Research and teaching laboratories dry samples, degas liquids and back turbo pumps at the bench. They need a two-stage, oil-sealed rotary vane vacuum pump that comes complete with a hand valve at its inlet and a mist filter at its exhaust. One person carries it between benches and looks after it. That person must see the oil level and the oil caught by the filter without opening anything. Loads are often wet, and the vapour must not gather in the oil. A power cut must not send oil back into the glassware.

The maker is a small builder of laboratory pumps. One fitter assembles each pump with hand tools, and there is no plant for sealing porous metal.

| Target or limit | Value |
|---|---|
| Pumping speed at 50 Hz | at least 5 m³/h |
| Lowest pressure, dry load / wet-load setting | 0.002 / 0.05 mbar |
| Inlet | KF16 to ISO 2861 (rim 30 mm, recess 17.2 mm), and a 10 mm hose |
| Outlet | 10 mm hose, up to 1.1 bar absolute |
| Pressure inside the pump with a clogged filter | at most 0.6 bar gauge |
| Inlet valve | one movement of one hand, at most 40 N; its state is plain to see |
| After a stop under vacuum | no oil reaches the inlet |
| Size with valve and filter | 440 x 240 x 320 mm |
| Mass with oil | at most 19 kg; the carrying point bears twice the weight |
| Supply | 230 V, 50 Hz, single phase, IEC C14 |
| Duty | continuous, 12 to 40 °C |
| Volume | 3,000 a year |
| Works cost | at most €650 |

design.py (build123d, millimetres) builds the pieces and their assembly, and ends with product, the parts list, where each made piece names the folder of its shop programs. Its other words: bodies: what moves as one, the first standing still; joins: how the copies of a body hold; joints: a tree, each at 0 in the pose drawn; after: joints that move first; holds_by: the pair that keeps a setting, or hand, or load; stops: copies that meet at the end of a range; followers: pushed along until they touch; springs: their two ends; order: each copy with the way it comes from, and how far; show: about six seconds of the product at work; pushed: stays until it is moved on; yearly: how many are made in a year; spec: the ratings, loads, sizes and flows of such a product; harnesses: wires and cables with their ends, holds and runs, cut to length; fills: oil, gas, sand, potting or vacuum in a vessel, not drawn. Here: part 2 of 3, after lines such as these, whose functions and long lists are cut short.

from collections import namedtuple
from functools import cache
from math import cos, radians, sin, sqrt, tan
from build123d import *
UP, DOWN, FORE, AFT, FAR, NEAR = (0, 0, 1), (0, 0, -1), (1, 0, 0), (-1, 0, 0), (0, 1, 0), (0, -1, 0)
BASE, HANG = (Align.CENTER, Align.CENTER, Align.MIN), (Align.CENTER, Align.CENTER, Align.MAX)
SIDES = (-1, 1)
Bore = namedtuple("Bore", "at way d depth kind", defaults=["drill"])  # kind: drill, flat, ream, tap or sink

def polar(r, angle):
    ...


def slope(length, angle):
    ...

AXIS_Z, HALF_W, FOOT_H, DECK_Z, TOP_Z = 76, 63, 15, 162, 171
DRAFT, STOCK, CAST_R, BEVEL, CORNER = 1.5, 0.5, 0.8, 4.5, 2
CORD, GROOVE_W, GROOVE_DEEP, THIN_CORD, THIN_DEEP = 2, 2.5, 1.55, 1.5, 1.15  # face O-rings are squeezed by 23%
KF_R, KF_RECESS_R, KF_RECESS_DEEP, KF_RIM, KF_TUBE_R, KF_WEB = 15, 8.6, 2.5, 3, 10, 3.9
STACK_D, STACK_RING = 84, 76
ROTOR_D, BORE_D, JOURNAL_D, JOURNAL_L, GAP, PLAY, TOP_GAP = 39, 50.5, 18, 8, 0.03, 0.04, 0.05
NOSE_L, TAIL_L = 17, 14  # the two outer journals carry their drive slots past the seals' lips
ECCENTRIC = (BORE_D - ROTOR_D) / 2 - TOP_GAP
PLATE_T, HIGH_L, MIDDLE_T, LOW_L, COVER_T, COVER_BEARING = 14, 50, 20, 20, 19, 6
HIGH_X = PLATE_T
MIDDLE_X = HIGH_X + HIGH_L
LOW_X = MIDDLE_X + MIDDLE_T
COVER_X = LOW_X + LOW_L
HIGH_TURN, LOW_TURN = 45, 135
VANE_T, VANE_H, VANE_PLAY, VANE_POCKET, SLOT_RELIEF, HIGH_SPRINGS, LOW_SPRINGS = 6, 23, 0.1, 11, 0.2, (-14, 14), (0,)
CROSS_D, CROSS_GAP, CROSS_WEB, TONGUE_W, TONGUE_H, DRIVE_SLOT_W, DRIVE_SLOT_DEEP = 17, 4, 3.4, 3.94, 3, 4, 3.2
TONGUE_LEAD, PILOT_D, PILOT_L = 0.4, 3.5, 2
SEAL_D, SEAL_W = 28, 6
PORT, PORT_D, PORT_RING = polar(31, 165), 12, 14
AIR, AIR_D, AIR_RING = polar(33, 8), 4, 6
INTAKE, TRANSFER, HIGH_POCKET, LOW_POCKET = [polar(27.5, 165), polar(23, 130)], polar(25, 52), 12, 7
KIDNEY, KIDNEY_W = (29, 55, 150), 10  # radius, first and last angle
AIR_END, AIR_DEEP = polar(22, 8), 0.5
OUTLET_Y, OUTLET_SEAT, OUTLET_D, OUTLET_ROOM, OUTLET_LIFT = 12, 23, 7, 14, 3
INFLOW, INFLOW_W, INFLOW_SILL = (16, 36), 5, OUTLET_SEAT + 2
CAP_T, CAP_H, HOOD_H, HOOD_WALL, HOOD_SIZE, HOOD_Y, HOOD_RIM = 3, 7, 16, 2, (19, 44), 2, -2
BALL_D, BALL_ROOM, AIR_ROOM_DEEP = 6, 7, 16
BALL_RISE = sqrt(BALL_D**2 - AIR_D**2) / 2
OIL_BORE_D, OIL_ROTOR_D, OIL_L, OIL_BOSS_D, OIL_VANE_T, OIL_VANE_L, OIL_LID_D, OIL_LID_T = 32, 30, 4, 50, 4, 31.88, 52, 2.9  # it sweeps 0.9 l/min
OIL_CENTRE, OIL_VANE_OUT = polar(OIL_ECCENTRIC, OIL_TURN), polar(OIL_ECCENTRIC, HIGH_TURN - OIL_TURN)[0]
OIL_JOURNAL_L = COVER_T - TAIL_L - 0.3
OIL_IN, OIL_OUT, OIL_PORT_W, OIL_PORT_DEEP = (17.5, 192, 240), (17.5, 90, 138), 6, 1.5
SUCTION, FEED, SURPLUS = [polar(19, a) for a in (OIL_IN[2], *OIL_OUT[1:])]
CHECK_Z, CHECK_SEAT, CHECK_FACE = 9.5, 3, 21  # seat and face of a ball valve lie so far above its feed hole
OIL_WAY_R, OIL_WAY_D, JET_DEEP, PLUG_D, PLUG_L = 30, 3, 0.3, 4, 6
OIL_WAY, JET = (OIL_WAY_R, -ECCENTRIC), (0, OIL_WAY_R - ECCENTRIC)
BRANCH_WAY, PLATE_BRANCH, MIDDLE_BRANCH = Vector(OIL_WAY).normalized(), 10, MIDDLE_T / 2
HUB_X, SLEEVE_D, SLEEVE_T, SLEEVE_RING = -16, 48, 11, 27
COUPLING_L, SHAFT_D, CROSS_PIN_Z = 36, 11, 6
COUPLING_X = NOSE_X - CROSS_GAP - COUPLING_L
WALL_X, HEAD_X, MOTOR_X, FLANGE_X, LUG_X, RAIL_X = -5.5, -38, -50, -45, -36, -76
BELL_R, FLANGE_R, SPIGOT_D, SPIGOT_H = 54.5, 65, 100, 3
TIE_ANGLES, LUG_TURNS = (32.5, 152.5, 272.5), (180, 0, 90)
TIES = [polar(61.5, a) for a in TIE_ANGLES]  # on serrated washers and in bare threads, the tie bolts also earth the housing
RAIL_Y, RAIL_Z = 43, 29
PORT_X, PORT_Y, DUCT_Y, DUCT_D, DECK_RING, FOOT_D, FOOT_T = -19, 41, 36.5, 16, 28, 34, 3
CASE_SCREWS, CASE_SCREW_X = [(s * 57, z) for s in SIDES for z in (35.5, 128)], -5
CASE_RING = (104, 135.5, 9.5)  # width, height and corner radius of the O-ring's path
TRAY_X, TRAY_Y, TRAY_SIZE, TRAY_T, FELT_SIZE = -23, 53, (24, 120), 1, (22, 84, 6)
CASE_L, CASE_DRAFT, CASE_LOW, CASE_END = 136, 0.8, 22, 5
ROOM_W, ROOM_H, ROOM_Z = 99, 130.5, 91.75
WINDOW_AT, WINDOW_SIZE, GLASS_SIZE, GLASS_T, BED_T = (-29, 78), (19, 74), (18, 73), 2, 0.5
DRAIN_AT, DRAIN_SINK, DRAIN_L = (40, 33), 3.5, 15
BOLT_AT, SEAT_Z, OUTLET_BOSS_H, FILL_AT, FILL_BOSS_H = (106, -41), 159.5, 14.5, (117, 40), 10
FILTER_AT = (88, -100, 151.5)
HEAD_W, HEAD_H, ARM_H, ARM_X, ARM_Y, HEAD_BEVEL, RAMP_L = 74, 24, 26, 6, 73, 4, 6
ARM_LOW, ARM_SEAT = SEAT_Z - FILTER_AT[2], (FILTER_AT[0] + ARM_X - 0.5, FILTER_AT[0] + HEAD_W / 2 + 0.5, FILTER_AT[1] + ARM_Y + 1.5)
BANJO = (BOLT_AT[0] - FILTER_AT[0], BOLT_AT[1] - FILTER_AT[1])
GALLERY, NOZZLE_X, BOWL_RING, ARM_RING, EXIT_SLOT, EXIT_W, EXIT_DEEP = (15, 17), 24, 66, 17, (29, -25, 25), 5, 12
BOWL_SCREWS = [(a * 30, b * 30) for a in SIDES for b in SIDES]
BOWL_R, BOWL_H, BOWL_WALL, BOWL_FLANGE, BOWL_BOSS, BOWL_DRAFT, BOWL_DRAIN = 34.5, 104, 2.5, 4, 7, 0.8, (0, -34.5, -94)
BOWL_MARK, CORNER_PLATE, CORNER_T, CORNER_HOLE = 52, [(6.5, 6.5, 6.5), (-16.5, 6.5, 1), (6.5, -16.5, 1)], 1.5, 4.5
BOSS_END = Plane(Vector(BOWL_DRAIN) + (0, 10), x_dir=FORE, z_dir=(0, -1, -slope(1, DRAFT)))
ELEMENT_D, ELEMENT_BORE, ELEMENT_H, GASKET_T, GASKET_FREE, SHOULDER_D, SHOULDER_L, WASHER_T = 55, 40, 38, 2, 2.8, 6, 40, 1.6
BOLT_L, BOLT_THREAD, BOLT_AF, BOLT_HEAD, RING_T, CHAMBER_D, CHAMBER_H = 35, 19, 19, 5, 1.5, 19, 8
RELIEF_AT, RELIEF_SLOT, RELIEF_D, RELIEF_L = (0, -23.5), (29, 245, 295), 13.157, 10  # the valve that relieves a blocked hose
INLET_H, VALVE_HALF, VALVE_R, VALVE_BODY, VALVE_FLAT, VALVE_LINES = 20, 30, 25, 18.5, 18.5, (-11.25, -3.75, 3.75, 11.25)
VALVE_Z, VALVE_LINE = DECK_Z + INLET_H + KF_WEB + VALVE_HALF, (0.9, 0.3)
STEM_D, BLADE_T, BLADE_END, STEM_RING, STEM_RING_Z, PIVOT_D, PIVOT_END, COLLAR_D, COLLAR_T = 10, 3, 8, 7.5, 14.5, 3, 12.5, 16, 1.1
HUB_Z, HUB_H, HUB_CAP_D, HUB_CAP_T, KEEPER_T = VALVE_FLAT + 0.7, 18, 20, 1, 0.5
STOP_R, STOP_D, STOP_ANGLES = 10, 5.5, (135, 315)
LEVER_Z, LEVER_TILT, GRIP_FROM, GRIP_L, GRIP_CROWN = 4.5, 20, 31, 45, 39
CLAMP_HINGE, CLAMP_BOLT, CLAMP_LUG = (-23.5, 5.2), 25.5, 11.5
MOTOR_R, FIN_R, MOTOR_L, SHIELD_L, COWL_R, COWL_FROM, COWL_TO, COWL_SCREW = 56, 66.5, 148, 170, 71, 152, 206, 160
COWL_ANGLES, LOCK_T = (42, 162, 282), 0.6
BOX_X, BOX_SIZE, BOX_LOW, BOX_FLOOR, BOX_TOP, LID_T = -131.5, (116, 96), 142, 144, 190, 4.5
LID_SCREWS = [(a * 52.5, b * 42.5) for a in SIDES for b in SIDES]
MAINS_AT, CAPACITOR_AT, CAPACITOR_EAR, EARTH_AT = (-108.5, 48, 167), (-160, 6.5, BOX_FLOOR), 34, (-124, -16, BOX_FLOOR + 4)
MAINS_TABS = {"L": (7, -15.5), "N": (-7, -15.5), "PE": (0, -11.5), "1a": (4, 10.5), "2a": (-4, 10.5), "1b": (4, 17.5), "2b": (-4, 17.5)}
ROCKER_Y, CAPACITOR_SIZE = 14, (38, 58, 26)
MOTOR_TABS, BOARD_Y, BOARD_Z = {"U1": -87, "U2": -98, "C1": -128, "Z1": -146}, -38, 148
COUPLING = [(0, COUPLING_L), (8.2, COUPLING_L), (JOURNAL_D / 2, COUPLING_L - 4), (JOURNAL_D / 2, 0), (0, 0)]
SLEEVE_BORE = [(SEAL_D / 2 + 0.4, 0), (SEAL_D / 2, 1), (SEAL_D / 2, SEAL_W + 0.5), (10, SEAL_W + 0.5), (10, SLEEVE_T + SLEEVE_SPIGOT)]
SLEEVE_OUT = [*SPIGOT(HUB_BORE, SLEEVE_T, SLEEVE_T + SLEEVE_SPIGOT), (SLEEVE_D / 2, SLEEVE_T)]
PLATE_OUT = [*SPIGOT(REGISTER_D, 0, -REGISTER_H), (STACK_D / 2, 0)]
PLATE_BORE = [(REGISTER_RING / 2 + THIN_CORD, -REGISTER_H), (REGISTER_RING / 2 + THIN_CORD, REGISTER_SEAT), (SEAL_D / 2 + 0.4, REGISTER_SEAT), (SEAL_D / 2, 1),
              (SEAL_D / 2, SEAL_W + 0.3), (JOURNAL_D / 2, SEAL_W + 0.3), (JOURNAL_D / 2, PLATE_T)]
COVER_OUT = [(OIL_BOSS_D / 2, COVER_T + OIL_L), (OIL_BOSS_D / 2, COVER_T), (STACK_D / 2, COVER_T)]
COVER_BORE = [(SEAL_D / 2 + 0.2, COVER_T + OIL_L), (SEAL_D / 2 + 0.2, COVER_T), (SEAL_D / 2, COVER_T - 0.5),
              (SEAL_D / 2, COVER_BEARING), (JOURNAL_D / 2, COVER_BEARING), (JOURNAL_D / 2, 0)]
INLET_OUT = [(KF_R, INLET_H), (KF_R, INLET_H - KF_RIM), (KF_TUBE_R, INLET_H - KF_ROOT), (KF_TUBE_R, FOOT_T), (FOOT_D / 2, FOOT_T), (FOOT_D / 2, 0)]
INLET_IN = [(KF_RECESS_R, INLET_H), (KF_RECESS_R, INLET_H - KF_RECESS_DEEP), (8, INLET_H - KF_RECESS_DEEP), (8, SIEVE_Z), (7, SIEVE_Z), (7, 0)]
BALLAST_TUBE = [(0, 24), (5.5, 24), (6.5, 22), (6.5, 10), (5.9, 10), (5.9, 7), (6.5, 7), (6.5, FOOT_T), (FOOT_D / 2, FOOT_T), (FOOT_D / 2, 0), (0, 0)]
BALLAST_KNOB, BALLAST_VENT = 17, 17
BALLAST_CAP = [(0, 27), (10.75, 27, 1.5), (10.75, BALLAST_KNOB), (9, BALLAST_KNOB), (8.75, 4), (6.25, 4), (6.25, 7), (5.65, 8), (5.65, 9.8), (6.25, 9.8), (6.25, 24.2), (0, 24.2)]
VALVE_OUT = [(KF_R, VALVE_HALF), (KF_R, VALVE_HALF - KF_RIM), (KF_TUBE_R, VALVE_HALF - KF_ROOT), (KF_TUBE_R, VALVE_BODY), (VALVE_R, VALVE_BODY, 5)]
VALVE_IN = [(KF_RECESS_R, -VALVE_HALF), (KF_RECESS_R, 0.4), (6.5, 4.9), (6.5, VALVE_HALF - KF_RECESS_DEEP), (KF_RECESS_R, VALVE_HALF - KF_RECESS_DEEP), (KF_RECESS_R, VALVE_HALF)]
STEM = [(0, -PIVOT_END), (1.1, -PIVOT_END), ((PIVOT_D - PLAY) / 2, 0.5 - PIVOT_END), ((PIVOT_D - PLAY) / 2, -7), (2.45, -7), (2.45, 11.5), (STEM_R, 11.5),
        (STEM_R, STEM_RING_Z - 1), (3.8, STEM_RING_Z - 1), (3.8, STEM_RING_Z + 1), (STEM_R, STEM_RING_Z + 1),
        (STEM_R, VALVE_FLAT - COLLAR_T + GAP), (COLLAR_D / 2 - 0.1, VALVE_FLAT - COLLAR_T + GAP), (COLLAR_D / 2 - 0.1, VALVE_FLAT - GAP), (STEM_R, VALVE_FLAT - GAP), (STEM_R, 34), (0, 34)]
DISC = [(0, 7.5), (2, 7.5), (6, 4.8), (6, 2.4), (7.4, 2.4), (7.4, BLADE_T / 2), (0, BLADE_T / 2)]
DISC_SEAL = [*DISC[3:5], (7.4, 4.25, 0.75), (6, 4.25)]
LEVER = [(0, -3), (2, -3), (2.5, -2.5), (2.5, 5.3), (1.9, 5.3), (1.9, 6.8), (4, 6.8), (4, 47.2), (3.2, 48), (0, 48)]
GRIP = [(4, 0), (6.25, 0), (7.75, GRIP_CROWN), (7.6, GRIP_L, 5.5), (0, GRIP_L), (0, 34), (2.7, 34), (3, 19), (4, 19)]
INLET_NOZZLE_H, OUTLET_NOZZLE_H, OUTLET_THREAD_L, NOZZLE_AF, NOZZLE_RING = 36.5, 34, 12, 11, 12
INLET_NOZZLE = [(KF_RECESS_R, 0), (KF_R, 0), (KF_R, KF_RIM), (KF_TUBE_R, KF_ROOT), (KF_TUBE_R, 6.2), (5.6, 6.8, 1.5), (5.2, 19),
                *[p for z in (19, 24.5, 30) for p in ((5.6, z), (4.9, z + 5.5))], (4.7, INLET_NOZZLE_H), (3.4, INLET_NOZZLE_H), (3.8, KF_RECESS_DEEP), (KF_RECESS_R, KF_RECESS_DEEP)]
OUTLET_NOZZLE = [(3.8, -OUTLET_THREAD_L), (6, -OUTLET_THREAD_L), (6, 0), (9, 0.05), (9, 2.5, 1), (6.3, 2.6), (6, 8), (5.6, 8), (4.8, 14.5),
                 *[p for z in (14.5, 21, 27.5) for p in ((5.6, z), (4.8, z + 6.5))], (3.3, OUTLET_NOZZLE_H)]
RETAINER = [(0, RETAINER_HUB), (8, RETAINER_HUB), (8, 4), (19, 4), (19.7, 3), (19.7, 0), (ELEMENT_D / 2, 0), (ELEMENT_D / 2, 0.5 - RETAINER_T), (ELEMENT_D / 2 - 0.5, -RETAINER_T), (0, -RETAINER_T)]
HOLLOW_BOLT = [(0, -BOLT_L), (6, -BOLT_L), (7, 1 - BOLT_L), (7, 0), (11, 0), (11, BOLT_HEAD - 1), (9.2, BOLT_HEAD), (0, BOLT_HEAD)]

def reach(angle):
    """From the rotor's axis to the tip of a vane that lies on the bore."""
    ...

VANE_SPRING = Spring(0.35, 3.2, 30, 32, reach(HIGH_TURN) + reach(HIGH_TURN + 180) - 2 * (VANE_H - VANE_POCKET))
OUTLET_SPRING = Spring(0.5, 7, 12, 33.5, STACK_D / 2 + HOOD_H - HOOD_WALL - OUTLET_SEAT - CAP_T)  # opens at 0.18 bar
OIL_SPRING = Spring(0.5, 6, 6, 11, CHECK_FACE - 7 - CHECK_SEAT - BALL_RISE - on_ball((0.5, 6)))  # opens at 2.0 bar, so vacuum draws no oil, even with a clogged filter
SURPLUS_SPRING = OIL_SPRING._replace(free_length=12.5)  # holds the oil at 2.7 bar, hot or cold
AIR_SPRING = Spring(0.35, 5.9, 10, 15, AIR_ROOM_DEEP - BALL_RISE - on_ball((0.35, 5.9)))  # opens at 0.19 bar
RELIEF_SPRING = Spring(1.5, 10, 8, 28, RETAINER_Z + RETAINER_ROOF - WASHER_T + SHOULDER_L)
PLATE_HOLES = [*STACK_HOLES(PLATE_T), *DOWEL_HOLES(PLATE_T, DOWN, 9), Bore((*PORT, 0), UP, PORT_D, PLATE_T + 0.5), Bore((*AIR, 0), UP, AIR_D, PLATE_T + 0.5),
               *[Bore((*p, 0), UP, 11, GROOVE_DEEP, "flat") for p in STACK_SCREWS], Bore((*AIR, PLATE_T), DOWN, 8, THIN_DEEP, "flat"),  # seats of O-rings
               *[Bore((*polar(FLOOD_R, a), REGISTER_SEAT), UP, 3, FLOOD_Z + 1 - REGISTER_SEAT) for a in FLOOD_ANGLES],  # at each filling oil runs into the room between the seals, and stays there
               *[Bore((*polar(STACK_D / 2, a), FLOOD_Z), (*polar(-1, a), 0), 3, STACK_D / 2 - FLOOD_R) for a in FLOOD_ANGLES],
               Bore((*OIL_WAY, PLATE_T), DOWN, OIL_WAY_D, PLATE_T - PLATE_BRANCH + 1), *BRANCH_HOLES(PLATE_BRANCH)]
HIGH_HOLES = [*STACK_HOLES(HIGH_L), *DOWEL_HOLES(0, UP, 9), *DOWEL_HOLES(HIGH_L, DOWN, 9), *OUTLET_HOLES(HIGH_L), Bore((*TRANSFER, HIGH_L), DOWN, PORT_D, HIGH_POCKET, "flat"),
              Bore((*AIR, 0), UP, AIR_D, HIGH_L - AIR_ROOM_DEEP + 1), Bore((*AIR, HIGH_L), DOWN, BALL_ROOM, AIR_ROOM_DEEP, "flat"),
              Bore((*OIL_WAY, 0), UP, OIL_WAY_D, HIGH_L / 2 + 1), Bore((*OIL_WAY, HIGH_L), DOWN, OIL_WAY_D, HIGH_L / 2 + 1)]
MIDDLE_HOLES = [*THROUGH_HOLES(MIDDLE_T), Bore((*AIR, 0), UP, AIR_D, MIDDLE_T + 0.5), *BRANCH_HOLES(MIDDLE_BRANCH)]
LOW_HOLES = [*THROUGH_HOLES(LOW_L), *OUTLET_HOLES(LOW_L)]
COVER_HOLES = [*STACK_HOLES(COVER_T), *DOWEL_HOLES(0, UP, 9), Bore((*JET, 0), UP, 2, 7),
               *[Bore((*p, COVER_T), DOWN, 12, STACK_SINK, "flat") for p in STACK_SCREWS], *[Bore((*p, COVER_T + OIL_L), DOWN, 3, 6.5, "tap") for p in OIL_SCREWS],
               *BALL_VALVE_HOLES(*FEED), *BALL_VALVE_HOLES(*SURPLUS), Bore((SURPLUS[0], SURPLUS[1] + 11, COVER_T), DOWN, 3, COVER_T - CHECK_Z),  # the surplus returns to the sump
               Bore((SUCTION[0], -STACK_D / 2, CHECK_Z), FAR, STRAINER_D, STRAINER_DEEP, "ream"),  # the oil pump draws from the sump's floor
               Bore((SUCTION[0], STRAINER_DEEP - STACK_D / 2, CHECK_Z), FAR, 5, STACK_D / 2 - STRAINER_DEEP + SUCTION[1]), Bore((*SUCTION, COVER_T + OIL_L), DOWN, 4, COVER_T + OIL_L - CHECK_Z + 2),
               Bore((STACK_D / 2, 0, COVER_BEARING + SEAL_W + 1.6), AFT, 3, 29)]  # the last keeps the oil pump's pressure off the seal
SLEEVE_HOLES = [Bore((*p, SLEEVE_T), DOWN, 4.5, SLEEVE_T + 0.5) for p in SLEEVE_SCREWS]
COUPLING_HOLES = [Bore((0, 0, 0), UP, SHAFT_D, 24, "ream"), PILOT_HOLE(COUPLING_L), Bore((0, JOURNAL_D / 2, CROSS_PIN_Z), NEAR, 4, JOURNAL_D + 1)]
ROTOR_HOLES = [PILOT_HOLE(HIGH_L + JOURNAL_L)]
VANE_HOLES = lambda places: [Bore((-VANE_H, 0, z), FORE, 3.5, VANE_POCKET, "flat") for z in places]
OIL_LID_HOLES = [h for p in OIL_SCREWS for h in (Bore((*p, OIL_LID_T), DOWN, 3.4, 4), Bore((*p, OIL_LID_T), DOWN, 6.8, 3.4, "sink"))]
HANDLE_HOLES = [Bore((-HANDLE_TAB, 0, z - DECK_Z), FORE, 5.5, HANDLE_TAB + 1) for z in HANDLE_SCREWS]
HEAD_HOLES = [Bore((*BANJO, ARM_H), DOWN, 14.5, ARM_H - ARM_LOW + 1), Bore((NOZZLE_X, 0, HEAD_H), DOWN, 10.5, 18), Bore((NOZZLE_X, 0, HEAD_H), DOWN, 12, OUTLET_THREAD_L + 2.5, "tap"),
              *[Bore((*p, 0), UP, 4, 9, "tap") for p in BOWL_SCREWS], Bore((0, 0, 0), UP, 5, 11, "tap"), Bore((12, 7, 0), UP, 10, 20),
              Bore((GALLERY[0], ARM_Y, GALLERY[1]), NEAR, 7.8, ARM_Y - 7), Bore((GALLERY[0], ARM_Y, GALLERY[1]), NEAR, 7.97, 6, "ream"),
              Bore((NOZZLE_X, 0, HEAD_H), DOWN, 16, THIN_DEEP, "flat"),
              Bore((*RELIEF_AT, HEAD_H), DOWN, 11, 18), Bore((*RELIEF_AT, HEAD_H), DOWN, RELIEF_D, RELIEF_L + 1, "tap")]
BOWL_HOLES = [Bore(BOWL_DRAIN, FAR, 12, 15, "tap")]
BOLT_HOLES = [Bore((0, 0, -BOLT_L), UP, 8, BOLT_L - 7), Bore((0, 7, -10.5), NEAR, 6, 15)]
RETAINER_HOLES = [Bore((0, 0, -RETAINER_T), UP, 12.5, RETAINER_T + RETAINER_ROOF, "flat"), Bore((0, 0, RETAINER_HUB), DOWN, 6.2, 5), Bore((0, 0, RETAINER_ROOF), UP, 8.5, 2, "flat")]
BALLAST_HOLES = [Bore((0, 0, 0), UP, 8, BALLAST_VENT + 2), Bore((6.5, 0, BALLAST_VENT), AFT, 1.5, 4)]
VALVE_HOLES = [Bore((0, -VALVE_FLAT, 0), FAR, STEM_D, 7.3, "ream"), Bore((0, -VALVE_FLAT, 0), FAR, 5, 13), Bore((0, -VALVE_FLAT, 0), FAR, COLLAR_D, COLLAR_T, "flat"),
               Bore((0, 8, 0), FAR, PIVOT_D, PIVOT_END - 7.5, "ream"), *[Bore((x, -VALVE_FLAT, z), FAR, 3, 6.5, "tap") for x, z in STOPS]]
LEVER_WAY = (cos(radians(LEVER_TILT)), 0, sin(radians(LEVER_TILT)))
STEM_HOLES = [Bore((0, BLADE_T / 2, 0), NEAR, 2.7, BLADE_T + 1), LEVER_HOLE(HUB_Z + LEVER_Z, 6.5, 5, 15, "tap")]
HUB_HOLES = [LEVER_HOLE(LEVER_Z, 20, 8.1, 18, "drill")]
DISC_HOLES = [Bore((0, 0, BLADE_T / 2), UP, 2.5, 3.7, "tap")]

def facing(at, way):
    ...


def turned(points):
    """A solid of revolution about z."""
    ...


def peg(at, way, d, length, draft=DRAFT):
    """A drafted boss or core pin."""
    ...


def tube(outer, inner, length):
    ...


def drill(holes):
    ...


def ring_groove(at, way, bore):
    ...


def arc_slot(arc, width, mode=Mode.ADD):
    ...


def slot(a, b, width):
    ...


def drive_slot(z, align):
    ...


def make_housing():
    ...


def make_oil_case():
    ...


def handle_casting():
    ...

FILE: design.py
def make_handle():
    with BuildPart() as handle:
        add(handle_casting())
        with Locations((0, 0, 10)):
            Box(2, 20, 40, align=(Align.MIN, Align.CENTER, Align.MAX), mode=Mode.SUBTRACT)
        drill(HANDLE_HOLES)
    return handle.part


def flat(size, thick, corner):
    with BuildPart() as sheet:
        with BuildSketch():
            RectangleRounded(*size, corner)
        extrude(amount=thick)
    return sheet.part


def make_sight_glass():
    return flat(GLASS_SIZE, GLASS_T, CORNER)


def make_felt():  # soaks up what seeps past the shaft seal
    return flat(FELT_SIZE[:2], FELT_SIZE[2], CORNER)


def make_drip_tray():
    with BuildPart() as tray:
        add(flat(TRAY_SIZE, TRAY_T, 3))
        with GridLocations(0, 2 * TRAY_Y, 1, 2):
            Hole(2.75)
    return tray.part


# ---- Pump unit


def make_drive_coupling():
    with BuildPart() as coupling:
        add(turned(COUPLING))
        drive_slot(COUPLING_L, HANG)
        drill(COUPLING_HOLES)
    return coupling.part


def make_seal_sleeve():
    with BuildPart() as sleeve:
        add(turned([*SLEEVE_BORE, *SLEEVE_OUT, (SLEEVE_D / 2, 0)]))
        ring_groove((0, 0, SLEEVE_T), DOWN, SLEEVE_RING)
        drill(SLEEVE_HOLES)
    return sleeve.part


def make_cross_coupling():
    with BuildPart() as cross:
        Box(CROSS_D + 1, TONGUE_W, CROSS_WEB / 2 + TONGUE_H, align=HANG)
        Box(TONGUE_W, CROSS_D + 1, CROSS_WEB / 2 + TONGUE_H, align=BASE)
        chamfer(cross.edges().group_by(Axis.Z)[-1].filter_by(Axis.Y), TONGUE_LEAD)
        Box(CROSS_D + 1, CROSS_D + 1, CROSS_WEB)
        Cylinder(CROSS_D / 2, 20, mode=Mode.INTERSECT)
        Cylinder(PILOT_D / 2, CROSS_WEB / 2 + TONGUE_H + PILOT_L, align=HANG)  # keeps it centred on the driving shaft while the next one is fitted
    return cross.part


def make_bearing_plate():
    with BuildPart() as plate:
        add(turned([*PLATE_BORE, (STACK_D / 2, PLATE_T), *PLATE_OUT[::-1]]))
        ring_groove((*PORT, 0), UP, PORT_RING)
        ring_groove((*AIR, 0), UP, AIR_RING)
        drill(PLATE_HOLES)
    return plate.part


def stator(length, pocket, holes):
    with BuildPart() as ring:
        Cylinder(STACK_D / 2, length, align=BASE)
        with Locations((0, -ECCENTRIC)):
            Hole(BORE_D / 2)
        with BuildSketch():
            slot(*INTAKE, PORT_D)
        extrude(amount=pocket, mode=Mode.SUBTRACT)
        ring_groove((0, 0, 0), UP, STACK_RING)
        drill(holes)
    return ring.part


def make_high_stator():
    with BuildPart() as ring:
        add(stator(HIGH_L, HIGH_POCKET, HIGH_HOLES))
        with BuildSketch(Plane.XZ.offset(-INFLOW_SILL)):  # sump oil runs over this sill and covers the outlet valve's seat; a pool stays when the level falls
            slot(*[(x, HIGH_L / 2) for x in INFLOW], INFLOW_W)
        extrude(amount=STACK_D / 2, dir=FAR, mode=Mode.SUBTRACT)
    return ring.part


def make_low_stator():
    with BuildPart() as ring:
        add(stator(LOW_L, LOW_POCKET, LOW_HOLES))
        with BuildSketch():  # ballast air enters once the chamber is shut off from its intake
            slot(AIR, AIR_END, GROOVE_W)
        extrude(amount=AIR_DEEP, mode=Mode.SUBTRACT)
    return ring.part


def make_middle_plate():
    with BuildPart() as plate:
        add(tube(STACK_D, JOURNAL_D, MIDDLE_T))
        with BuildSketch():  # from the first stage's outlet to the second stage's intake
            arc_slot(KIDNEY, KIDNEY_W)
        extrude(amount=MIDDLE_T, dir=UP, mode=Mode.SUBTRACT)
        ring_groove((0, 0, 0), UP, STACK_RING)
        drill(MIDDLE_HOLES)
    return plate.part


def make_bearing_cover():
    with BuildPart() as cover:
        add(turned([*COVER_OUT, (STACK_D / 2, 0), *COVER_BORE[::-1]]))
        with Locations((*OIL_CENTRE, COVER_T)):  # the oil pump's chamber
            Cylinder(OIL_BORE_D / 2, OIL_L, align=BASE, mode=Mode.SUBTRACT)
        with BuildSketch(Plane.XY.offset(COVER_T + OIL_L)):  # its ports are shallow: under them the vane's track runs all round
            for port in (OIL_IN, OIL_OUT):
                arc_slot(port, OIL_PORT_W)
        extrude(amount=OIL_PORT_DEEP, dir=DOWN, mode=Mode.SUBTRACT)
        with BuildSketch(Plane((0, -ECCENTRIC, 0))):  # from the retention valve to the oil way
            arc_slot((OIL_WAY_R, 0, 90), OIL_WAY_D)
        extrude(amount=OIL_PORT_DEEP, dir=UP, mode=Mode.SUBTRACT)
        with BuildSketch():  # meters oil to the second stage's sealing gap, vanes and outer journal
            slot(JET, (0, 0), GROOVE_W)
        extrude(amount=JET_DEEP, mode=Mode.SUBTRACT)
        ring_groove((0, 0, 0), UP, STACK_RING)
        drill(COVER_HOLES)
    return cover.part


def rotor_outline(length, front, rear):
    r, end = (JOURNAL_D - PLAY) / 2, length + rear
    return [(0, end), (r - 0.4, end), (r, end - 1), (r, length - GAP), (ROTOR_D / 2, length - GAP), (ROTOR_D / 2, GAP), (r, GAP), (r, 1 - front), (r - 0.4, -front), (0, -front)]


def rotor(length, front, rear, holes=()):
    with BuildPart() as body:
        add(turned(rotor_outline(length, front, rear)))
        with Locations((0, 0, length / 2)):  # the slot runs on into the journals, so that only the plates guide the vanes' ends
            Box(ROTOR_D + 1, VANE_T, length + 2 * SLOT_RELIEF, mode=Mode.SUBTRACT)
        drive_slot(-front, BASE)
        drive_slot(length + rear, HANG)
        drill(holes)
    return body.part


def make_high_rotor():
    return rotor(HIGH_L, NOSE_L, JOURNAL_L, ROTOR_HOLES)


def make_low_rotor():
    return rotor(LOW_L, JOURNAL_L, TAIL_L)


def vane(length, springs):
    with BuildPart() as blade:
        with BuildSketch():
            SlotOverall(3 * VANE_H, VANE_T - VANE_PLAY, align=(Align.MAX, Align.CENTER))
            split(bisect_by=Plane.YZ.offset(-VANE_H))
        extrude(amount=(length - VANE_PLAY) / 2, both=True)
        drill(VANE_HOLES(springs))
    return blade.part


def make_high_vane():
    return vane(HIGH_L, HIGH_SPRINGS)


def make_low_vane():
    return vane(LOW_L, LOW_SPRINGS)


def make_oil_rotor():
    with BuildPart() as body:
        Cylinder(CROSS_D / 2, OIL_JOURNAL_L + TONGUE_H, align=HANG)
        Box(CROSS_D + 1, TONGUE_W, 20, mode=Mode.INTERSECT)  # tongue for the short rotor's slot
        with Locations((0, 0, GAP)):
            Cylinder((SEAL_D - PLAY) / 2, OIL_JOURNAL_L + GAP, align=HANG)
            Cylinder(OIL_ROTOR_D / 2, OIL_L - 2 * GAP, align=BASE)
        Box(OIL_ROTOR_D + 1, OIL_VANE_T, OIL_L, align=BASE, mode=Mode.SUBTRACT)
    return body.part


def make_oil_vane():
    with BuildPart() as blade:
        with BuildSketch():
            SlotOverall(OIL_VANE_L, OIL_VANE_T - 2 * GAP)
        extrude(amount=OIL_L - 2 * GAP)
    return blade.part


def make_oil_pump_cover():
    with BuildPart() as lid:
        Cylinder(OIL_LID_D / 2, OIL_LID_T, align=BASE)
        drill(OIL_LID_HOLES)
    return lid.part


def make_outlet_cap():
    with BuildPart() as cap:
        add(turned([(0, 0), (5.75, 0), (5.75, CAP_T, 0.5), (2.95, CAP_T), (2.7, CAP_H, 0.5), (0, CAP_H)]))
        with PolarLocations(OUTLET_ROOM / 2 - 1.5, 4):  # ribs that guide it
            Cylinder(1.15, CAP_T - 0.6, align=BASE)
    return cap.part


def make_oil_separator():
    with BuildPart() as hood:
        for wall, mode in ((0, Mode.ADD), (HOOD_WALL, Mode.SUBTRACT)):
            with BuildSketch(Plane.XY.offset(HOOD_RIM)), Locations((0, HOOD_Y)):
                RectangleRounded(HOOD_SIZE[0] - 2 * wall, HOOD_SIZE[1] - 2 * wall, 4 - wall)
            extrude(amount=HOOD_H - HOOD_RIM - wall, taper=1, mode=mode)
        roof = HOOD_H - HOOD_WALL
        add(peg((0, 0, roof), DOWN, 9, roof + 1, 1))
        add(peg((0, 0, HOOD_H), DOWN, 4.3, HOOD_H + 2, -0.7), mode=Mode.SUBTRACT)
        with Locations((0, 0, -STACK_D / 2)):  # it saddles the stator
            Cylinder(STACK_D / 2, 30, rotation=(0, 90, 0), mode=Mode.SUBTRACT)
        add(peg((0, OUTLET_Y, roof), DOWN, 4.4, STACK_D / 2 + roof - OUTLET_SEAT - CAP_H - OUTLET_LIFT, 1))  # guides the spring and stops the cap
    return hood.part


def coil(spring):
    return tube(spring.outer, spring.outer - 2 * spring.wire, spring.fitted_length)


def make_vane_spring():
    return coil(VANE_SPRING)


def make_outlet_spring():
    return coil(OUTLET_SPRING)


def make_oil_valve_spring():
    return coil(OIL_SPRING)


def make_surplus_spring():
    return coil(SURPLUS_SPRING)


def make_ballast_spring():
    return coil(AIR_SPRING)


def make_relief_spring():
    return coil(RELIEF_SPRING)


# ---- Inlet, gas ballast and inlet valve


def make_inlet_flange():  # KF16
    return turned(INLET_OUT + INLET_IN[::-1])


def make_ballast_tube():
    with BuildPart() as pipe:
        add(turned(BALLAST_TUBE))
        drill(BALLAST_HOLES)
    return pipe.part


def make_ballast_cap():
    with BuildPart() as cap:
        add(turned(BALLAST_CAP))
        with Locations((0, 0, BALLAST_KNOB)), PolarLocations(11, 20):
            Cylinder(0.9, 12, align=BASE, mode=Mode.SUBTRACT)
        with Locations((-6.25, 0, 0)):  # half a turn brings this channel over the tube's hole
            Cylinder(1.3, BALLAST_VENT + 2, align=BASE, mode=Mode.SUBTRACT)
        with Locations((-1, 0, BALLAST_CAP[0][1])):
            Box(14, 1.5, 1, mode=Mode.SUBTRACT)
    return cap.part


def make_valve_body():  # KF16 at both ends
    with BuildPart() as body:
        add(turned(VALVE_OUT + [(r, -z, *corner) for r, z, *corner in VALVE_OUT[::-1]] + VALVE_IN))
        with Locations(*[(0, 0, z - VALVE_LINE[0] / 2) for z in VALVE_LINES]):
            add(tube(2 * VALVE_R + 1, 2 * (VALVE_R - VALVE_LINE[1]), VALVE_LINE[0]), mode=Mode.SUBTRACT)
        split(bisect_by=Plane.XZ.offset(VALVE_FLAT), keep=Keep.BOTTOM)
        drill(VALVE_HOLES)
    return body.part


def make_valve_stem():  # it runs in both walls of the body; its collar lies under the stop screws' washers
    with BuildPart() as stem:
        add(turned(STEM))
        with Locations((0, 0, BLADE_END)), GridLocations(0, BLADE_T + 3, 1, 2):
            Box(6, 3, 2 * BLADE_END, align=HANG, mode=Mode.SUBTRACT)
        drill(STEM_HOLES)
    return stem.part


def make_valve_disc():  # its seal lies above the stem and swings into a cone
    with BuildPart() as disc:
        add(turned(DISC))
        drill(DISC_HOLES)
    return disc.part


def make_disc_seal():  # vulcanised onto the disc; the cone squeezes it by a fifth
    return turned(DISC_SEAL)


@cache
def hub_moulding():
    with BuildPart() as hub:
        with BuildSketch(Plane((0, 0, LEVER_Z), x_dir=FAR, z_dir=LEVER_WAY)):
            Circle(6.5)
            Polygon((-7.3, -15), (7.3, -15), (6.45, 0.4), (-6.45, 0.4), align=None)
        extrude(amount=20)
        split(bisect_by=Plane.XY)
        add(turned([(0, 0), (16.5, 0), (13.75, HUB_H, 2.5), (0, HUB_H)]))
        add([peg((0, 0, HUB_H), DOWN, HUB_CAP_D + 0.3, HUB_CAP_T, 0), peg((0, 0, HUB_H), DOWN, STEM_D, HUB_H, -0.6)], mode=Mode.SUBTRACT)
        with BuildSketch():  # the stop screws' heads run here
            for a in STOP_ANGLES:
                arc_slot((STOP_R, a - 89, a - 1), STOP_D + 0.35)
        extrude(amount=3, dir=UP, mode=Mode.SUBTRACT)
    return hub.part


def make_lever_hub():
    with BuildPart() as hub:
        add(hub_moulding())
        drill(HUB_HOLES)
    return hub.part


def make_hub_cap():
    with BuildPart() as cap:
        Cylinder(HUB_CAP_D / 2, HUB_CAP_T, align=BASE)
    return cap.part


def make_lever_rod():  # a cross pin through the hub, screwed into the stem up to its shoulder
    return turned(LEVER)


def make_lever_grip():
    return turned(GRIP)


def make_inlet_nozzle():  # KF16 to 10 mm hose
    return turned(INLET_NOZZLE)


# ---- Oil mist filter


def head_outline():
    h, c = HEAD_W / 2, HEAD_BEVEL
    return [(c - h, -h), (h - c, -h), (h, c - h), (h, ARM_Y), (ARM_X, ARM_Y), (ARM_X, h), (-h, h), (-h, c - h)]


def make_filter_head():
    h = HEAD_W / 2
    with BuildPart() as head:
        with BuildSketch():
            Polygon(*head_outline(), align=None)
        extrude(amount=ARM_H)
        with BuildSketch(Plane.YZ):
            Polygon((-h, 0), (h, 0), (h, ARM_LOW), (ARM_Y, ARM_LOW), (ARM_Y, ARM_H - HEAD_BEVEL), (ARM_Y - HEAD_BEVEL, ARM_H), (h - 1, ARM_H), (h - 1 - RAMP_L, HEAD_H),
                    (HEAD_BEVEL - h, HEAD_H), (-h, HEAD_H - HEAD_BEVEL), align=None)
        extrude(amount=HEAD_W, both=True, mode=Mode.INTERSECT)
        with BuildSketch(Plane.XZ):  # bevels along both sides
            Polygon((h, HEAD_H - HEAD_BEVEL), (h, ARM_H), (h - HEAD_BEVEL + HEAD_H - ARM_H, ARM_H), align=None)
            mirror(about=Plane.YZ)
        extrude(amount=ARM_Y, both=True, mode=Mode.SUBTRACT)
        with Locations((*BANJO, GALLERY[1])):  # gas passes round the hollow bolt here
            Cylinder(CHAMBER_D / 2, CHAMBER_H, mode=Mode.SUBTRACT)
        with BuildSketch():  # cleaned gas passes from the bowl to the nozzle, or to the relief valve
            arc_slot(EXIT_SLOT, EXIT_W)
            arc_slot(RELIEF_SLOT, EXIT_W)
        extrude(amount=EXIT_DEEP, dir=UP, mode=Mode.SUBTRACT)
        ring_groove((0, 0, 0), UP, BOWL_RING)
        ring_groove((*BANJO, ARM_LOW), UP, ARM_RING)
        drill(HEAD_HOLES)
    return head.part


@cache
def bowl_moulding():
    foot = BOWL_R - slope(BOWL_H, BOWL_DRAFT)
    with BuildPart() as bowl:
        with BuildSketch():
            RectangleRounded(HEAD_W - 1, HEAD_W - 1, 6.5)
        extrude(amount=-BOWL_BOSS, taper=DRAFT)
        with BuildSketch(Plane.XY.offset(-BOWL_BOSS)):  # the flange keeps a rim above each corner plate
            RectangleRounded(HEAD_W - 5, HEAD_W - 5, 4.5)
            with PolarLocations(0, 2, 0, 180):
                Rectangle(HEAD_W + 2, 29)
        extrude(amount=BOWL_BOSS - BOWL_FLANGE, taper=DRAFT, mode=Mode.SUBTRACT)
        add(turned([(0, 0), (BOWL_R, 0), (foot, -BOWL_H, 3.5), (0, -BOWL_H)]))
        add([peg((*p, 0), DOWN, 11, BOWL_BOSS) for p in BOWL_SCREWS])
        with BuildSketch(), PolarLocations(36, 4, 45):
            Rectangle(8, 2.5)
        extrude(amount=-BOWL_BOSS, taper=DRAFT)
        with BuildPart(mode=Mode.SUBTRACT):  # mark of the highest level
            add(Pos(0, 0, -BOWL_MARK) * tube(2 * BOWL_R, 2 * (BOWL_R - slope(BOWL_MARK, BOWL_DRAFT) - 0.3), 1))
            Box(20, BOWL_R, BOWL_H, align=(Align.CENTER, Align.MAX, Align.MAX), mode=Mode.INTERSECT)
        add(turned([(0, 0), (BOWL_R - BOWL_WALL, 0), (foot - BOWL_WALL, BOWL_WALL - BOWL_H, 1.5), (0, BOWL_WALL - BOWL_H)]), mode=Mode.SUBTRACT)
        add([peg((*p, 0), DOWN, 4.8, BOWL_BOSS, 1) for p in BOWL_SCREWS], mode=Mode.SUBTRACT)
        with BuildSketch(Plane(BOWL_DRAIN, x_dir=FORE, z_dir=NEAR)):  # drain boss
            Circle(9.5)
        extrude(amount=-4)
        with BuildSketch(BOSS_END):
            Circle(8.5)
            Polygon((-8.9, -8), (8.9, -8), (8.45, 0.5), (-8.45, 0.5), align=None)
        extrude(amount=6.4, dir=NEAR)
        add([peg(BOWL_DRAIN, FAR, 10.2, 11, 1), *[peg((s * 5.6, BOWL_DRAIN[1] + 6.5, -BOWL_H - 1), UP, 3, 5) for s in SIDES]], mode=Mode.SUBTRACT)
    return bowl.part


def make_filter_bowl():
    with BuildPart() as bowl:
        add(bowl_moulding())
        drill(BOWL_HOLES)
    return bowl.part

def make_corner_plate():  # spreads a screw's load over the bowl's flange
    with BuildPart() as plate:
        with BuildSketch() as outline:
            Polygon(*[p[:2] for p in CORNER_PLATE], align=None)
            for x, y, corner in CORNER_PLATE:
                fillet(outline.vertices().sort_by_distance((x, y, 0))[0], corner)
        extrude(amount=CORNER_T)
        Hole(CORNER_HOLE / 2)
    return plate.part


def make_element_retainer():
    with BuildPart() as retainer:
        add(turned(RETAINER))
        drill(RETAINER_HOLES)
    return retainer.part


def make_hollow_bolt():  # M14 x 1.5, tightened to 25 Nm
    with BuildPart() as bolt:
        add(turned(HOLLOW_BOLT))
        with BuildSketch():
            RegularPolygon(BOLT_AF / 2, 6, major_radius=False)
        extrude(amount=BOLT_L, both=True, mode=Mode.INTERSECT)
        drill(BOLT_HOLES)
    return bolt.part


def make_outlet_nozzle():  # M12 x 1.5 to 10 mm hose
    with BuildPart() as nozzle:
        add(turned(OUTLET_NOZZLE))
        with Locations((0, 0, 3)), GridLocations(0, NOZZLE_AF + 2, 1, 2):  # spanner flats
            Box(10, 2, 5, align=BASE, mode=Mode.SUBTRACT)
    return nozzle.part


# ---- Bought parts

ON_MOTOR = Plane((MOTOR_X, 0, AXIS_Z), x_dir=FAR, z_dir=FORE)
COWL_SCREWS = [ON_MOTOR.location * facing((*polar(COWL_R, a), -COWL_SCREW), (*polar(1, a), 0)) for a in COWL_ANGLES]
CAPACITOR_SCREW = (CAPACITOR_AT[0], CAPACITOR_AT[1] + CAPACITOR_EAR, BOX_FLOOR)
MOTOR_TAPS = [*[Bore((BOX_X + x, y, BOX_TOP), DOWN, 4, 10, "flat") for x, y in LID_SCREWS], Bore(EARTH_AT, DOWN, 4, 9, "flat"), Bore(CAPACITOR_SCREW, DOWN, 4, 6, "flat"),
              *[Bore(tuple((p * Pos(0, 0, -1)).position), tuple(-p.z_axis.direction), 4, 7, "flat") for p in COWL_SCREWS]]


def make_motor():
    with BuildPart() as motor:
        with BuildSketch(ON_MOTOR.offset(-1)):
            with PolarLocations(FIN_R, 28, 137.5, 280):
                Polygon((-12, -1.3), (0, -0.8), (0, 0.8), (-12, 1.3), align=None)
            with Locations((0, RAIL_Z + 1 - AXIS_Z)), GridLocations(2 * RAIL_Y + 28, 0, 2, 1):
                Rectangle(30, 20, align=(Align.CENTER, Align.MAX), mode=Mode.SUBTRACT)
            Circle(MOTOR_R)
            with Locations((0, 50)):
                RectangleRounded(72, 28, 2)
        extrude(amount=1 - MOTOR_L)
        add(ON_MOTOR.location * turned([(0, SPIGOT_H), (SPIGOT_D / 2 - 0.01, SPIGOT_H), (SPIGOT_D / 2 - 0.01, 0), (MOTOR_R, 0), (MOTOR_R, -SHIELD_L, 6), (0, -SHIELD_L)]))
        with BuildSketch(ON_MOTOR.offset(-COWL_FROM - 3)):  # lugs of the end shield
            with PolarLocations(COWL_R - 11, 3, (TIE_ANGLES[0] + COWL_ANGLES[0]) / 2):
                Rectangle(24, 21)
            Circle(COWL_R - 1, mode=Mode.INTERSECT)
        extrude(amount=COWL_FROM + 3 - SHIELD_L)
        with BuildSketch(ON_MOTOR.offset(SPIGOT_H)):
            Circle(7.6)
            with Locations(*TIES):
                Circle(2.75)
        extrude(amount=-COWL_TO, mode=Mode.SUBTRACT)
        with Locations((BOX_X, 0, BOX_LOW)):  # terminal box
            add(flat(BOX_SIZE, BOX_TOP - BOX_LOW, 4))
            Box(BOX_SIZE[0] - 6, BOX_SIZE[1] - 8, 5, align=HANG)
        with BuildSketch(Plane((BOX_X, 0, BOX_FLOOR))):
            Rectangle(BOX_SIZE[0] - 4, BOX_SIZE[1] - 4)
            with Locations(*LID_SCREWS):
                RectangleRounded(10, 10, 3, mode=Mode.SUBTRACT)
        extrude(amount=BOX_TOP, mode=Mode.SUBTRACT)
        with Locations(MAINS_AT):
            Box(47.5, 6, 27.5, mode=Mode.SUBTRACT)
        with Locations(EARTH_AT):
            Cylinder(5, 5, align=HANG)
        with Locations(*[(x, BOARD_Y, BOARD_Z) for x in MOTOR_TABS.values()]):
            Box(9, 9, 5, align=HANG)
            Box(4.8, 0.8, 8, align=BASE)
        drill(MOTOR_TAPS)
    return motor.part


def make_motor_shaft():
    pin = COUPLING_X + CROSS_PIN_Z - MOTOR_X
    with BuildPart() as shaft:
        add(turned([(0, 30), (SHAFT_D / 2 - 0.01, 30), (SHAFT_D / 2 - 0.01, COUPLING_X - MOTOR_X), (7.5, COUPLING_X - MOTOR_X), (7.5, -177), (48, -177), (48, -179), (12, -179),
                    (12, -196), (7, -196), (7, -COWL_TO), (3, -COWL_TO), (0, 5 - COWL_TO)]))
        with Locations((0, 0, -178)), PolarLocations(30, 9):  # fan
            Box(40, 2, 17, align=HANG)
        drill([Bore((0, 6, pin), NEAR, 4, 12)])
    return shaft.part


def make_fan_cowl():
    with BuildPart() as cowl:
        add(turned([(8, -COWL_TO), (COWL_R, -COWL_TO, 20), (COWL_R, -COWL_FROM), (COWL_R - 1, -COWL_FROM), (COWL_R - 1, 1 - COWL_TO, 19), (8, 1 - COWL_TO)]))
        with BuildSketch(Plane.XY.offset(-COWL_TO).rotated((0, 0, 8))):
            with GridLocations(10, 10, 10, 10):
                Rectangle(8.5, 8.5)
            Circle(49, mode=Mode.INTERSECT)
            Circle(11, mode=Mode.SUBTRACT)
        extrude(amount=1, mode=Mode.SUBTRACT)
        drill([Bore((*polar(COWL_R - 2, a), -COWL_SCREW), (*polar(1, a), 0), 4.5, 3) for a in COWL_ANGLES])
    return cowl.part


def make_box_lid():
    with BuildPart() as lid:
        add(flat(BOX_SIZE, LID_T, 4))
        fillet(lid.edges().group_by(Axis.Z)[-1], 2)
        with Locations(*[(*p, LID_T) for p in LID_SCREWS]):
            CounterBoreHole(2.25, 4.3, 3)
    return lid.part


def make_mains_inlet():  # IEC 60320 C14
    with BuildPart() as inlet:
        add(flat((31, 51.5), 3, 2))
        add(Pos(0, 0, -24) * flat((27.1, 47.1), 24, 2.3))
        with BuildSketch(Plane((0, -13.5, 3))):
            Polygon((-12.3, -8.3), (12.3, -8.3), (12.3, 3.3), (7.3, 8.3), (-7.3, 8.3), (-12.3, 3.3), align=None)
        extrude(amount=-16.5, mode=Mode.SUBTRACT)
        with Locations(*[(*MAINS_TABS[pin], -14) for pin in ("L", "N", "PE")]):
            Box(2, 4, 15.5, align=BASE)
        with Locations(*[(*p, -24) for p in MAINS_TABS.values()]):
            Box(0.8, 4.8, 8, align=HANG)
        with BuildSketch(Plane((0, 0.3, 3))):  # fuse drawer
            Rectangle(24, 8)
            Rectangle(23, 7, mode=Mode.SUBTRACT)
        extrude(amount=-1.5, mode=Mode.SUBTRACT)
        with Locations((0, ROCKER_Y, 3)):
            Box(19.2, 13, 18, mode=Mode.SUBTRACT)
        with BuildSketch(Plane.XZ):
            Polygon((13.25, -2.1), (13.25, -9), (14.75, -2.1), align=None)
            mirror(about=Plane.YZ)
        extrude(amount=4, both=True)
    return inlet.part


def make_rocker():
    with BuildPart() as rocker:
        with BuildSketch(Plane.XZ):
            Polygon((-8.8, 3.2), (0, 1.8), (8.8, 3.2), (8.2, -3), (-8.2, -3), align=None)
        extrude(amount=6.3, both=True)
    return rocker.part


def make_capacitor():
    with BuildPart() as capacitor:
        Box(*CAPACITOR_SIZE, align=BASE)
        with Locations((0, CAPACITOR_EAR)):
            Box(10, 10, 2, align=BASE)
            Hole(2.2)
    return capacitor.part


def make_clamp_jaw():  # KF16
    wide = lambda r: KF_WEB / 2 + KF_RIM + slope(KF_R - r, 15) - 0.02
    with BuildPart() as jaw:
        with BuildSketch():
            Circle(20.5)
            with Locations((21, 0)):
                RectangleRounded(19, 2 * CLAMP_LUG, 1.5)
                Rectangle(40, 3, mode=Mode.SUBTRACT)
            slot(CLAMP_HINGE, (-15, CLAMP_HINGE[1]), 8)
            split(bisect_by=Plane.XZ.offset(-0.5), keep=Keep.BOTTOM)
        extrude(amount=7.5, both=True)
        add(turned([(0, -8), (11, -8), (11, -wide(11)), (16, -wide(16)), (16, wide(16)), (11, wide(11)), (11, 8), (0, 8)]), mode=Mode.SUBTRACT)
        with Locations((CLAMP_HINGE[0], 0)):
            Box(10, 30, 2.6, mode=Mode.SUBTRACT)
        with Locations((CLAMP_BOLT + 2.4, 0)):
            Box(10, 30, 5.2, mode=Mode.SUBTRACT)
    return jaw.part


def make_clamp_link():
    with BuildPart() as link:
        with BuildSketch():
            SlotCenterPoint((CLAMP_HINGE[0], 0), CLAMP_HINGE, 7)
        extrude(amount=1.3, both=True)
    return link.part


def make_clamp_bolt():
    return turned([(0, -CLAMP_LUG - 1.5), (3.5, -CLAMP_LUG - 1.5, 1.2), (3.5, -CLAMP_LUG), (2.5, -CLAMP_LUG), (2.5, 24), (0, 24)])


def make_wing_nut():
    with BuildPart() as nut:
        add(turned([(0, 0), (5.5, 0), (5.5, 1), (4.8, 1), (3.8, 9.5), (0, 9.5)]))
        with BuildSketch(Plane.XZ):
            for s in SIDES:
                slot((s * 3.5, 6.5), (s * 8, 18.5), 6)
        extrude(amount=1.4, both=True)
        Hole(2.5)
    return nut.part


def make_centring_ring():  # KF16
    return turned([(8, -4), (8.5, -4), (8.5, -KF_WEB / 2), (9, -KF_WEB / 2), (9, KF_WEB / 2), (8.5, KF_WEB / 2), (8.5, 4), (8, 4)])


def make_relief_valve():  # G1/4, drawn shut
    with BuildPart() as valve:
        add(turned([(0, -1), (3.5, -1), (3.5, -RELIEF_L), (6, -RELIEF_L), (RELIEF_D / 2, 0.6 - RELIEF_L), (RELIEF_D / 2, 0), (11, 0), (11, 5), (7.5, 5), (7.5, 18, 1), (0, 18)]))
        with BuildSketch():
            RegularPolygon(BOLT_AF / 2, 6, major_radius=False)
        extrude(amount=20, both=True, mode=Mode.INTERSECT)
        drill([Bore((*polar(8.5, a), 11), (*polar(-1, a), 0), 4, 4) for a in (0, 90, 180, 270)])
    return valve.part


def mesh_cup(d):
    r = d / 2
    with BuildPart() as sieve:
        add(turned([(0, 0), (r - 0.1, 0), (r + 0.04, 1), (r + 0.04, 8), (r - 0.4, 8), (r - 0.4, 0.4), (0, 0.4)]))
        with Locations(*[p for p in GridLocations(2.4, 2.4, 5, 5) if p.position.length < r - 2]):
            Box(2, 2, 1, mode=Mode.SUBTRACT)
    return sieve.part


def make_shaft_seal():  # its short, thick lip bears the full vacuum
    r, outer = JOURNAL_D / 2 - 0.1, SEAL_D / 2
    return turned([(r + 0.8, 0), (outer - 0.4, 0), (outer, 0.6), (outer, SEAL_W - 0.6), (outer - 0.4, SEAL_W), (outer - 1.3, SEAL_W), (outer - 1.3, 2), (r + 2.3, 2),
                   (r + 2.3, 4.8), (r + 1.3, 4.8), (r, 3.5), (r + 0.8, 2)])


def make_case_ring():
    with BuildPart() as ring:
        w, h, r = CASE_RING
        with BuildSketch(mode=Mode.PRIVATE) as path:
            RectangleRounded(w, h, r)
        with BuildSketch(Plane.XZ), Locations((w / 2, 0)):
            Circle(CORD / 2)
        sweep(path=path.wire())
    return ring.part


def o_ring(bore, cord=CORD):
    return Torus((bore + cord) / 2, cord / 2)


def socketed(outline, key, deep):
    with BuildPart() as screw:
        add(turned(outline))
        with BuildSketch(Plane.XY.offset(outline[-1][1])):
            RegularPolygon(key / 2, 6, major_radius=False)
        extrude(amount=-deep, mode=Mode.SUBTRACT)
    return screw.part


def shank(d, length):
    return [(0, -length), (d / 2 - 0.5, -length), (d / 2, 0.5 - length)]


def cap_screw(d, length):
    head, key = {2.5: (4.5, 2), 3: (5.5, 2.5), 4: (7, 3), 5: (8.5, 4), 6: (10, 5)}[d]
    return socketed([*shank(d, length), (d / 2, 0), (head / 2, 0), (head / 2, d, d / 10), (0, d)], key, 0.55 * d)


def sunk_screw(d, length):
    return socketed([*shank(d, length), (d / 2, -0.62 * d), (1.12 * d, 0), (0, 0)], {3: 2, 5: 3}[d], 0.44 * d)


def screw_plug(d, collar):
    return socketed([*shank(d, d), (d / 2, 0), (collar / 2, 0), (collar / 2, 3, 0.5), (0, 3)], d / 2, 5)


def make_shoulder_screw():  # tightened on its shoulder; the relief spring stands on its head
    return socketed([*shank(5, SHOULDER_L + 9.5), (2.5, -SHOULDER_L), (SHOULDER_D / 2, -SHOULDER_L), (SHOULDER_D / 2, 0), (5, 0), (5, 4.5), (0, 4.5)], 3, 2.5)


def pan_screw(length):
    with BuildPart() as screw:
        add(turned([*shank(4, length), (2, 0), (4, 0), (4, 3.1, 1.8), (0, 3.1)]))
        with Locations((0, 0, 3.1)), PolarLocations(0, 2, 0, 180):
            Box(4.2, 1, 3.6, mode=Mode.SUBTRACT)
    return screw.part


# ---- Assembly


def on_shaft(x, turn=0):
    return Plane((x, 0, AXIS_Z), x_dir=FAR, z_dir=FORE).location * Rot(0, 0, turn)


def copies(piece, places):
    return [place * piece for place in places]


def spot(place, z=0):
    return list((place * Pos(0, 0, z)).position)


def way(turn):
    return [0, *polar(1, turn)]


STAGES = {"high": (HIGH_X + HIGH_L / 2, HIGH_TURN, HIGH_SPRINGS), "low": (LOW_X + LOW_L / 2, LOW_TURN, LOW_SPRINGS)}
VANES = {name: [on_shaft(x, a) * Pos(reach(a), 0) for a in (turn, turn + 180)] for name, (x, turn, _) in STAGES.items()}
VANE_SPRINGS = [(name, on_shaft(x + z, turn) * facing((reach(turn) - VANE_H + VANE_POCKET, 0, 0), AFT)) for name, (x, turn, springs) in STAGES.items() for z in springs]
OUTLETS = [Pos(x, OUTLET_Y, AXIS_Z + OUTLET_SEAT) for x, _, _ in STAGES.values()]
HOODS = [Pos(x, 0, AXIS_Z + STACK_D / 2) for x, _, _ in STAGES.values()]
JOINT_FACES = (HIGH_X, MIDDLE_X, LOW_X, COVER_X)
OIL_BALL, SURPLUS_BALL = [Pos(COVER_X + CHECK_Z, y, AXIS_Z + z + CHECK_SEAT + BALL_RISE) for y, z in (FEED, SURPLUS)]
OIL_PLUGS = [Pos(COVER_X + CHECK_Z, y, AXIS_Z + z + CHECK_FACE) for y, z in (FEED, SURPLUS)]
BRANCHES = [on_shaft(x) * facing(BRANCH_WAY * (STACK_D / 2 - 0.2), -BRANCH_WAY) for x in (PLATE_BRANCH, MIDDLE_X + MIDDLE_BRANCH)]
AIR_BALL = on_shaft(MIDDLE_X - AIR_ROOM_DEEP + BALL_RISE) * Pos(*AIR)
INLET, BALLAST, VALVE, FILTER = Pos(PORT_X, -PORT_Y, DECK_Z), Location((PORT_X, PORT_Y, DECK_Z), 90), Pos(PORT_X, -PORT_Y, VALVE_Z), Pos(*FILTER_AT)
STEM_AT = VALVE * Rot(90, 0, 0)
LEVER_AT = STEM_AT * facing((0, 0, HUB_Z + LEVER_Z), LEVER_WAY)
CLAMPS = [VALVE * Pos(0, 0, -VALVE_HALF - KF_WEB / 2), VALVE * Pos(0, 0, VALVE_HALF + KF_WEB / 2) * Rot(180, 0, -90)]
CLAMP_BOLTS = [p * Pos(CLAMP_BOLT, 0) * Rot(-90, 0, 0) for p in CLAMPS]
DRAINS = [facing((CASE_L - DRAIN_SINK, *DRAIN_AT), FORE), FILTER * facing(BOWL_DRAIN, NEAR)]
FILLER = Pos(*FILL_AT, SEAT_Z)
MAINS = Plane(MAINS_AT, x_dir=UP, z_dir=FAR).location
ROCKER = MAINS * Pos(0, ROCKER_Y, 2)
EARTH_POINTS = [Pos(*EARTH_AT) * Pos(0, 0, 0.8), COWL_SCREWS[0]]  # on the earth wire's lug, and on the cowl
SQUEEZED = GROOVE_DEEP / 2

if __name__ == "__main__":
    assembly = Compound(children=[
        Location() * make_housing(),  # Housing-1
        Location() * make_oil_case(),  # Oil case-1
        Plane((-SQUEEZED, 0, ROOM_Z), x_dir=FAR, z_dir=FORE).location * make_case_ring(),  # Case O-ring-1
        *copies(cap_screw(5, 16), [facing((CASE_SCREW_X, y, z), AFT) for y, z in CASE_SCREWS]),  # Case screw
        Plane((CASE_L - GLASS_T, *WINDOW_AT), x_dir=FAR, z_dir=FORE).location * make_sight_glass(),  # Sight glass-1
        *copies(tube(16, 12.2, RING_T), [DRAINS[0], FILLER]),  # Drain ring
        DRAINS[1] * Pos(0, 0, -0.15) * tube(16, 12.2, 1.8),  # Drain gasket-1
        *copies(screw_plug(12, 17), [p * Pos(0, 0, RING_T) for p in DRAINS]),  # Drain plug
        FILLER * Pos(0, 0, RING_T) * screw_plug(12, 17),  # Filler plug-1
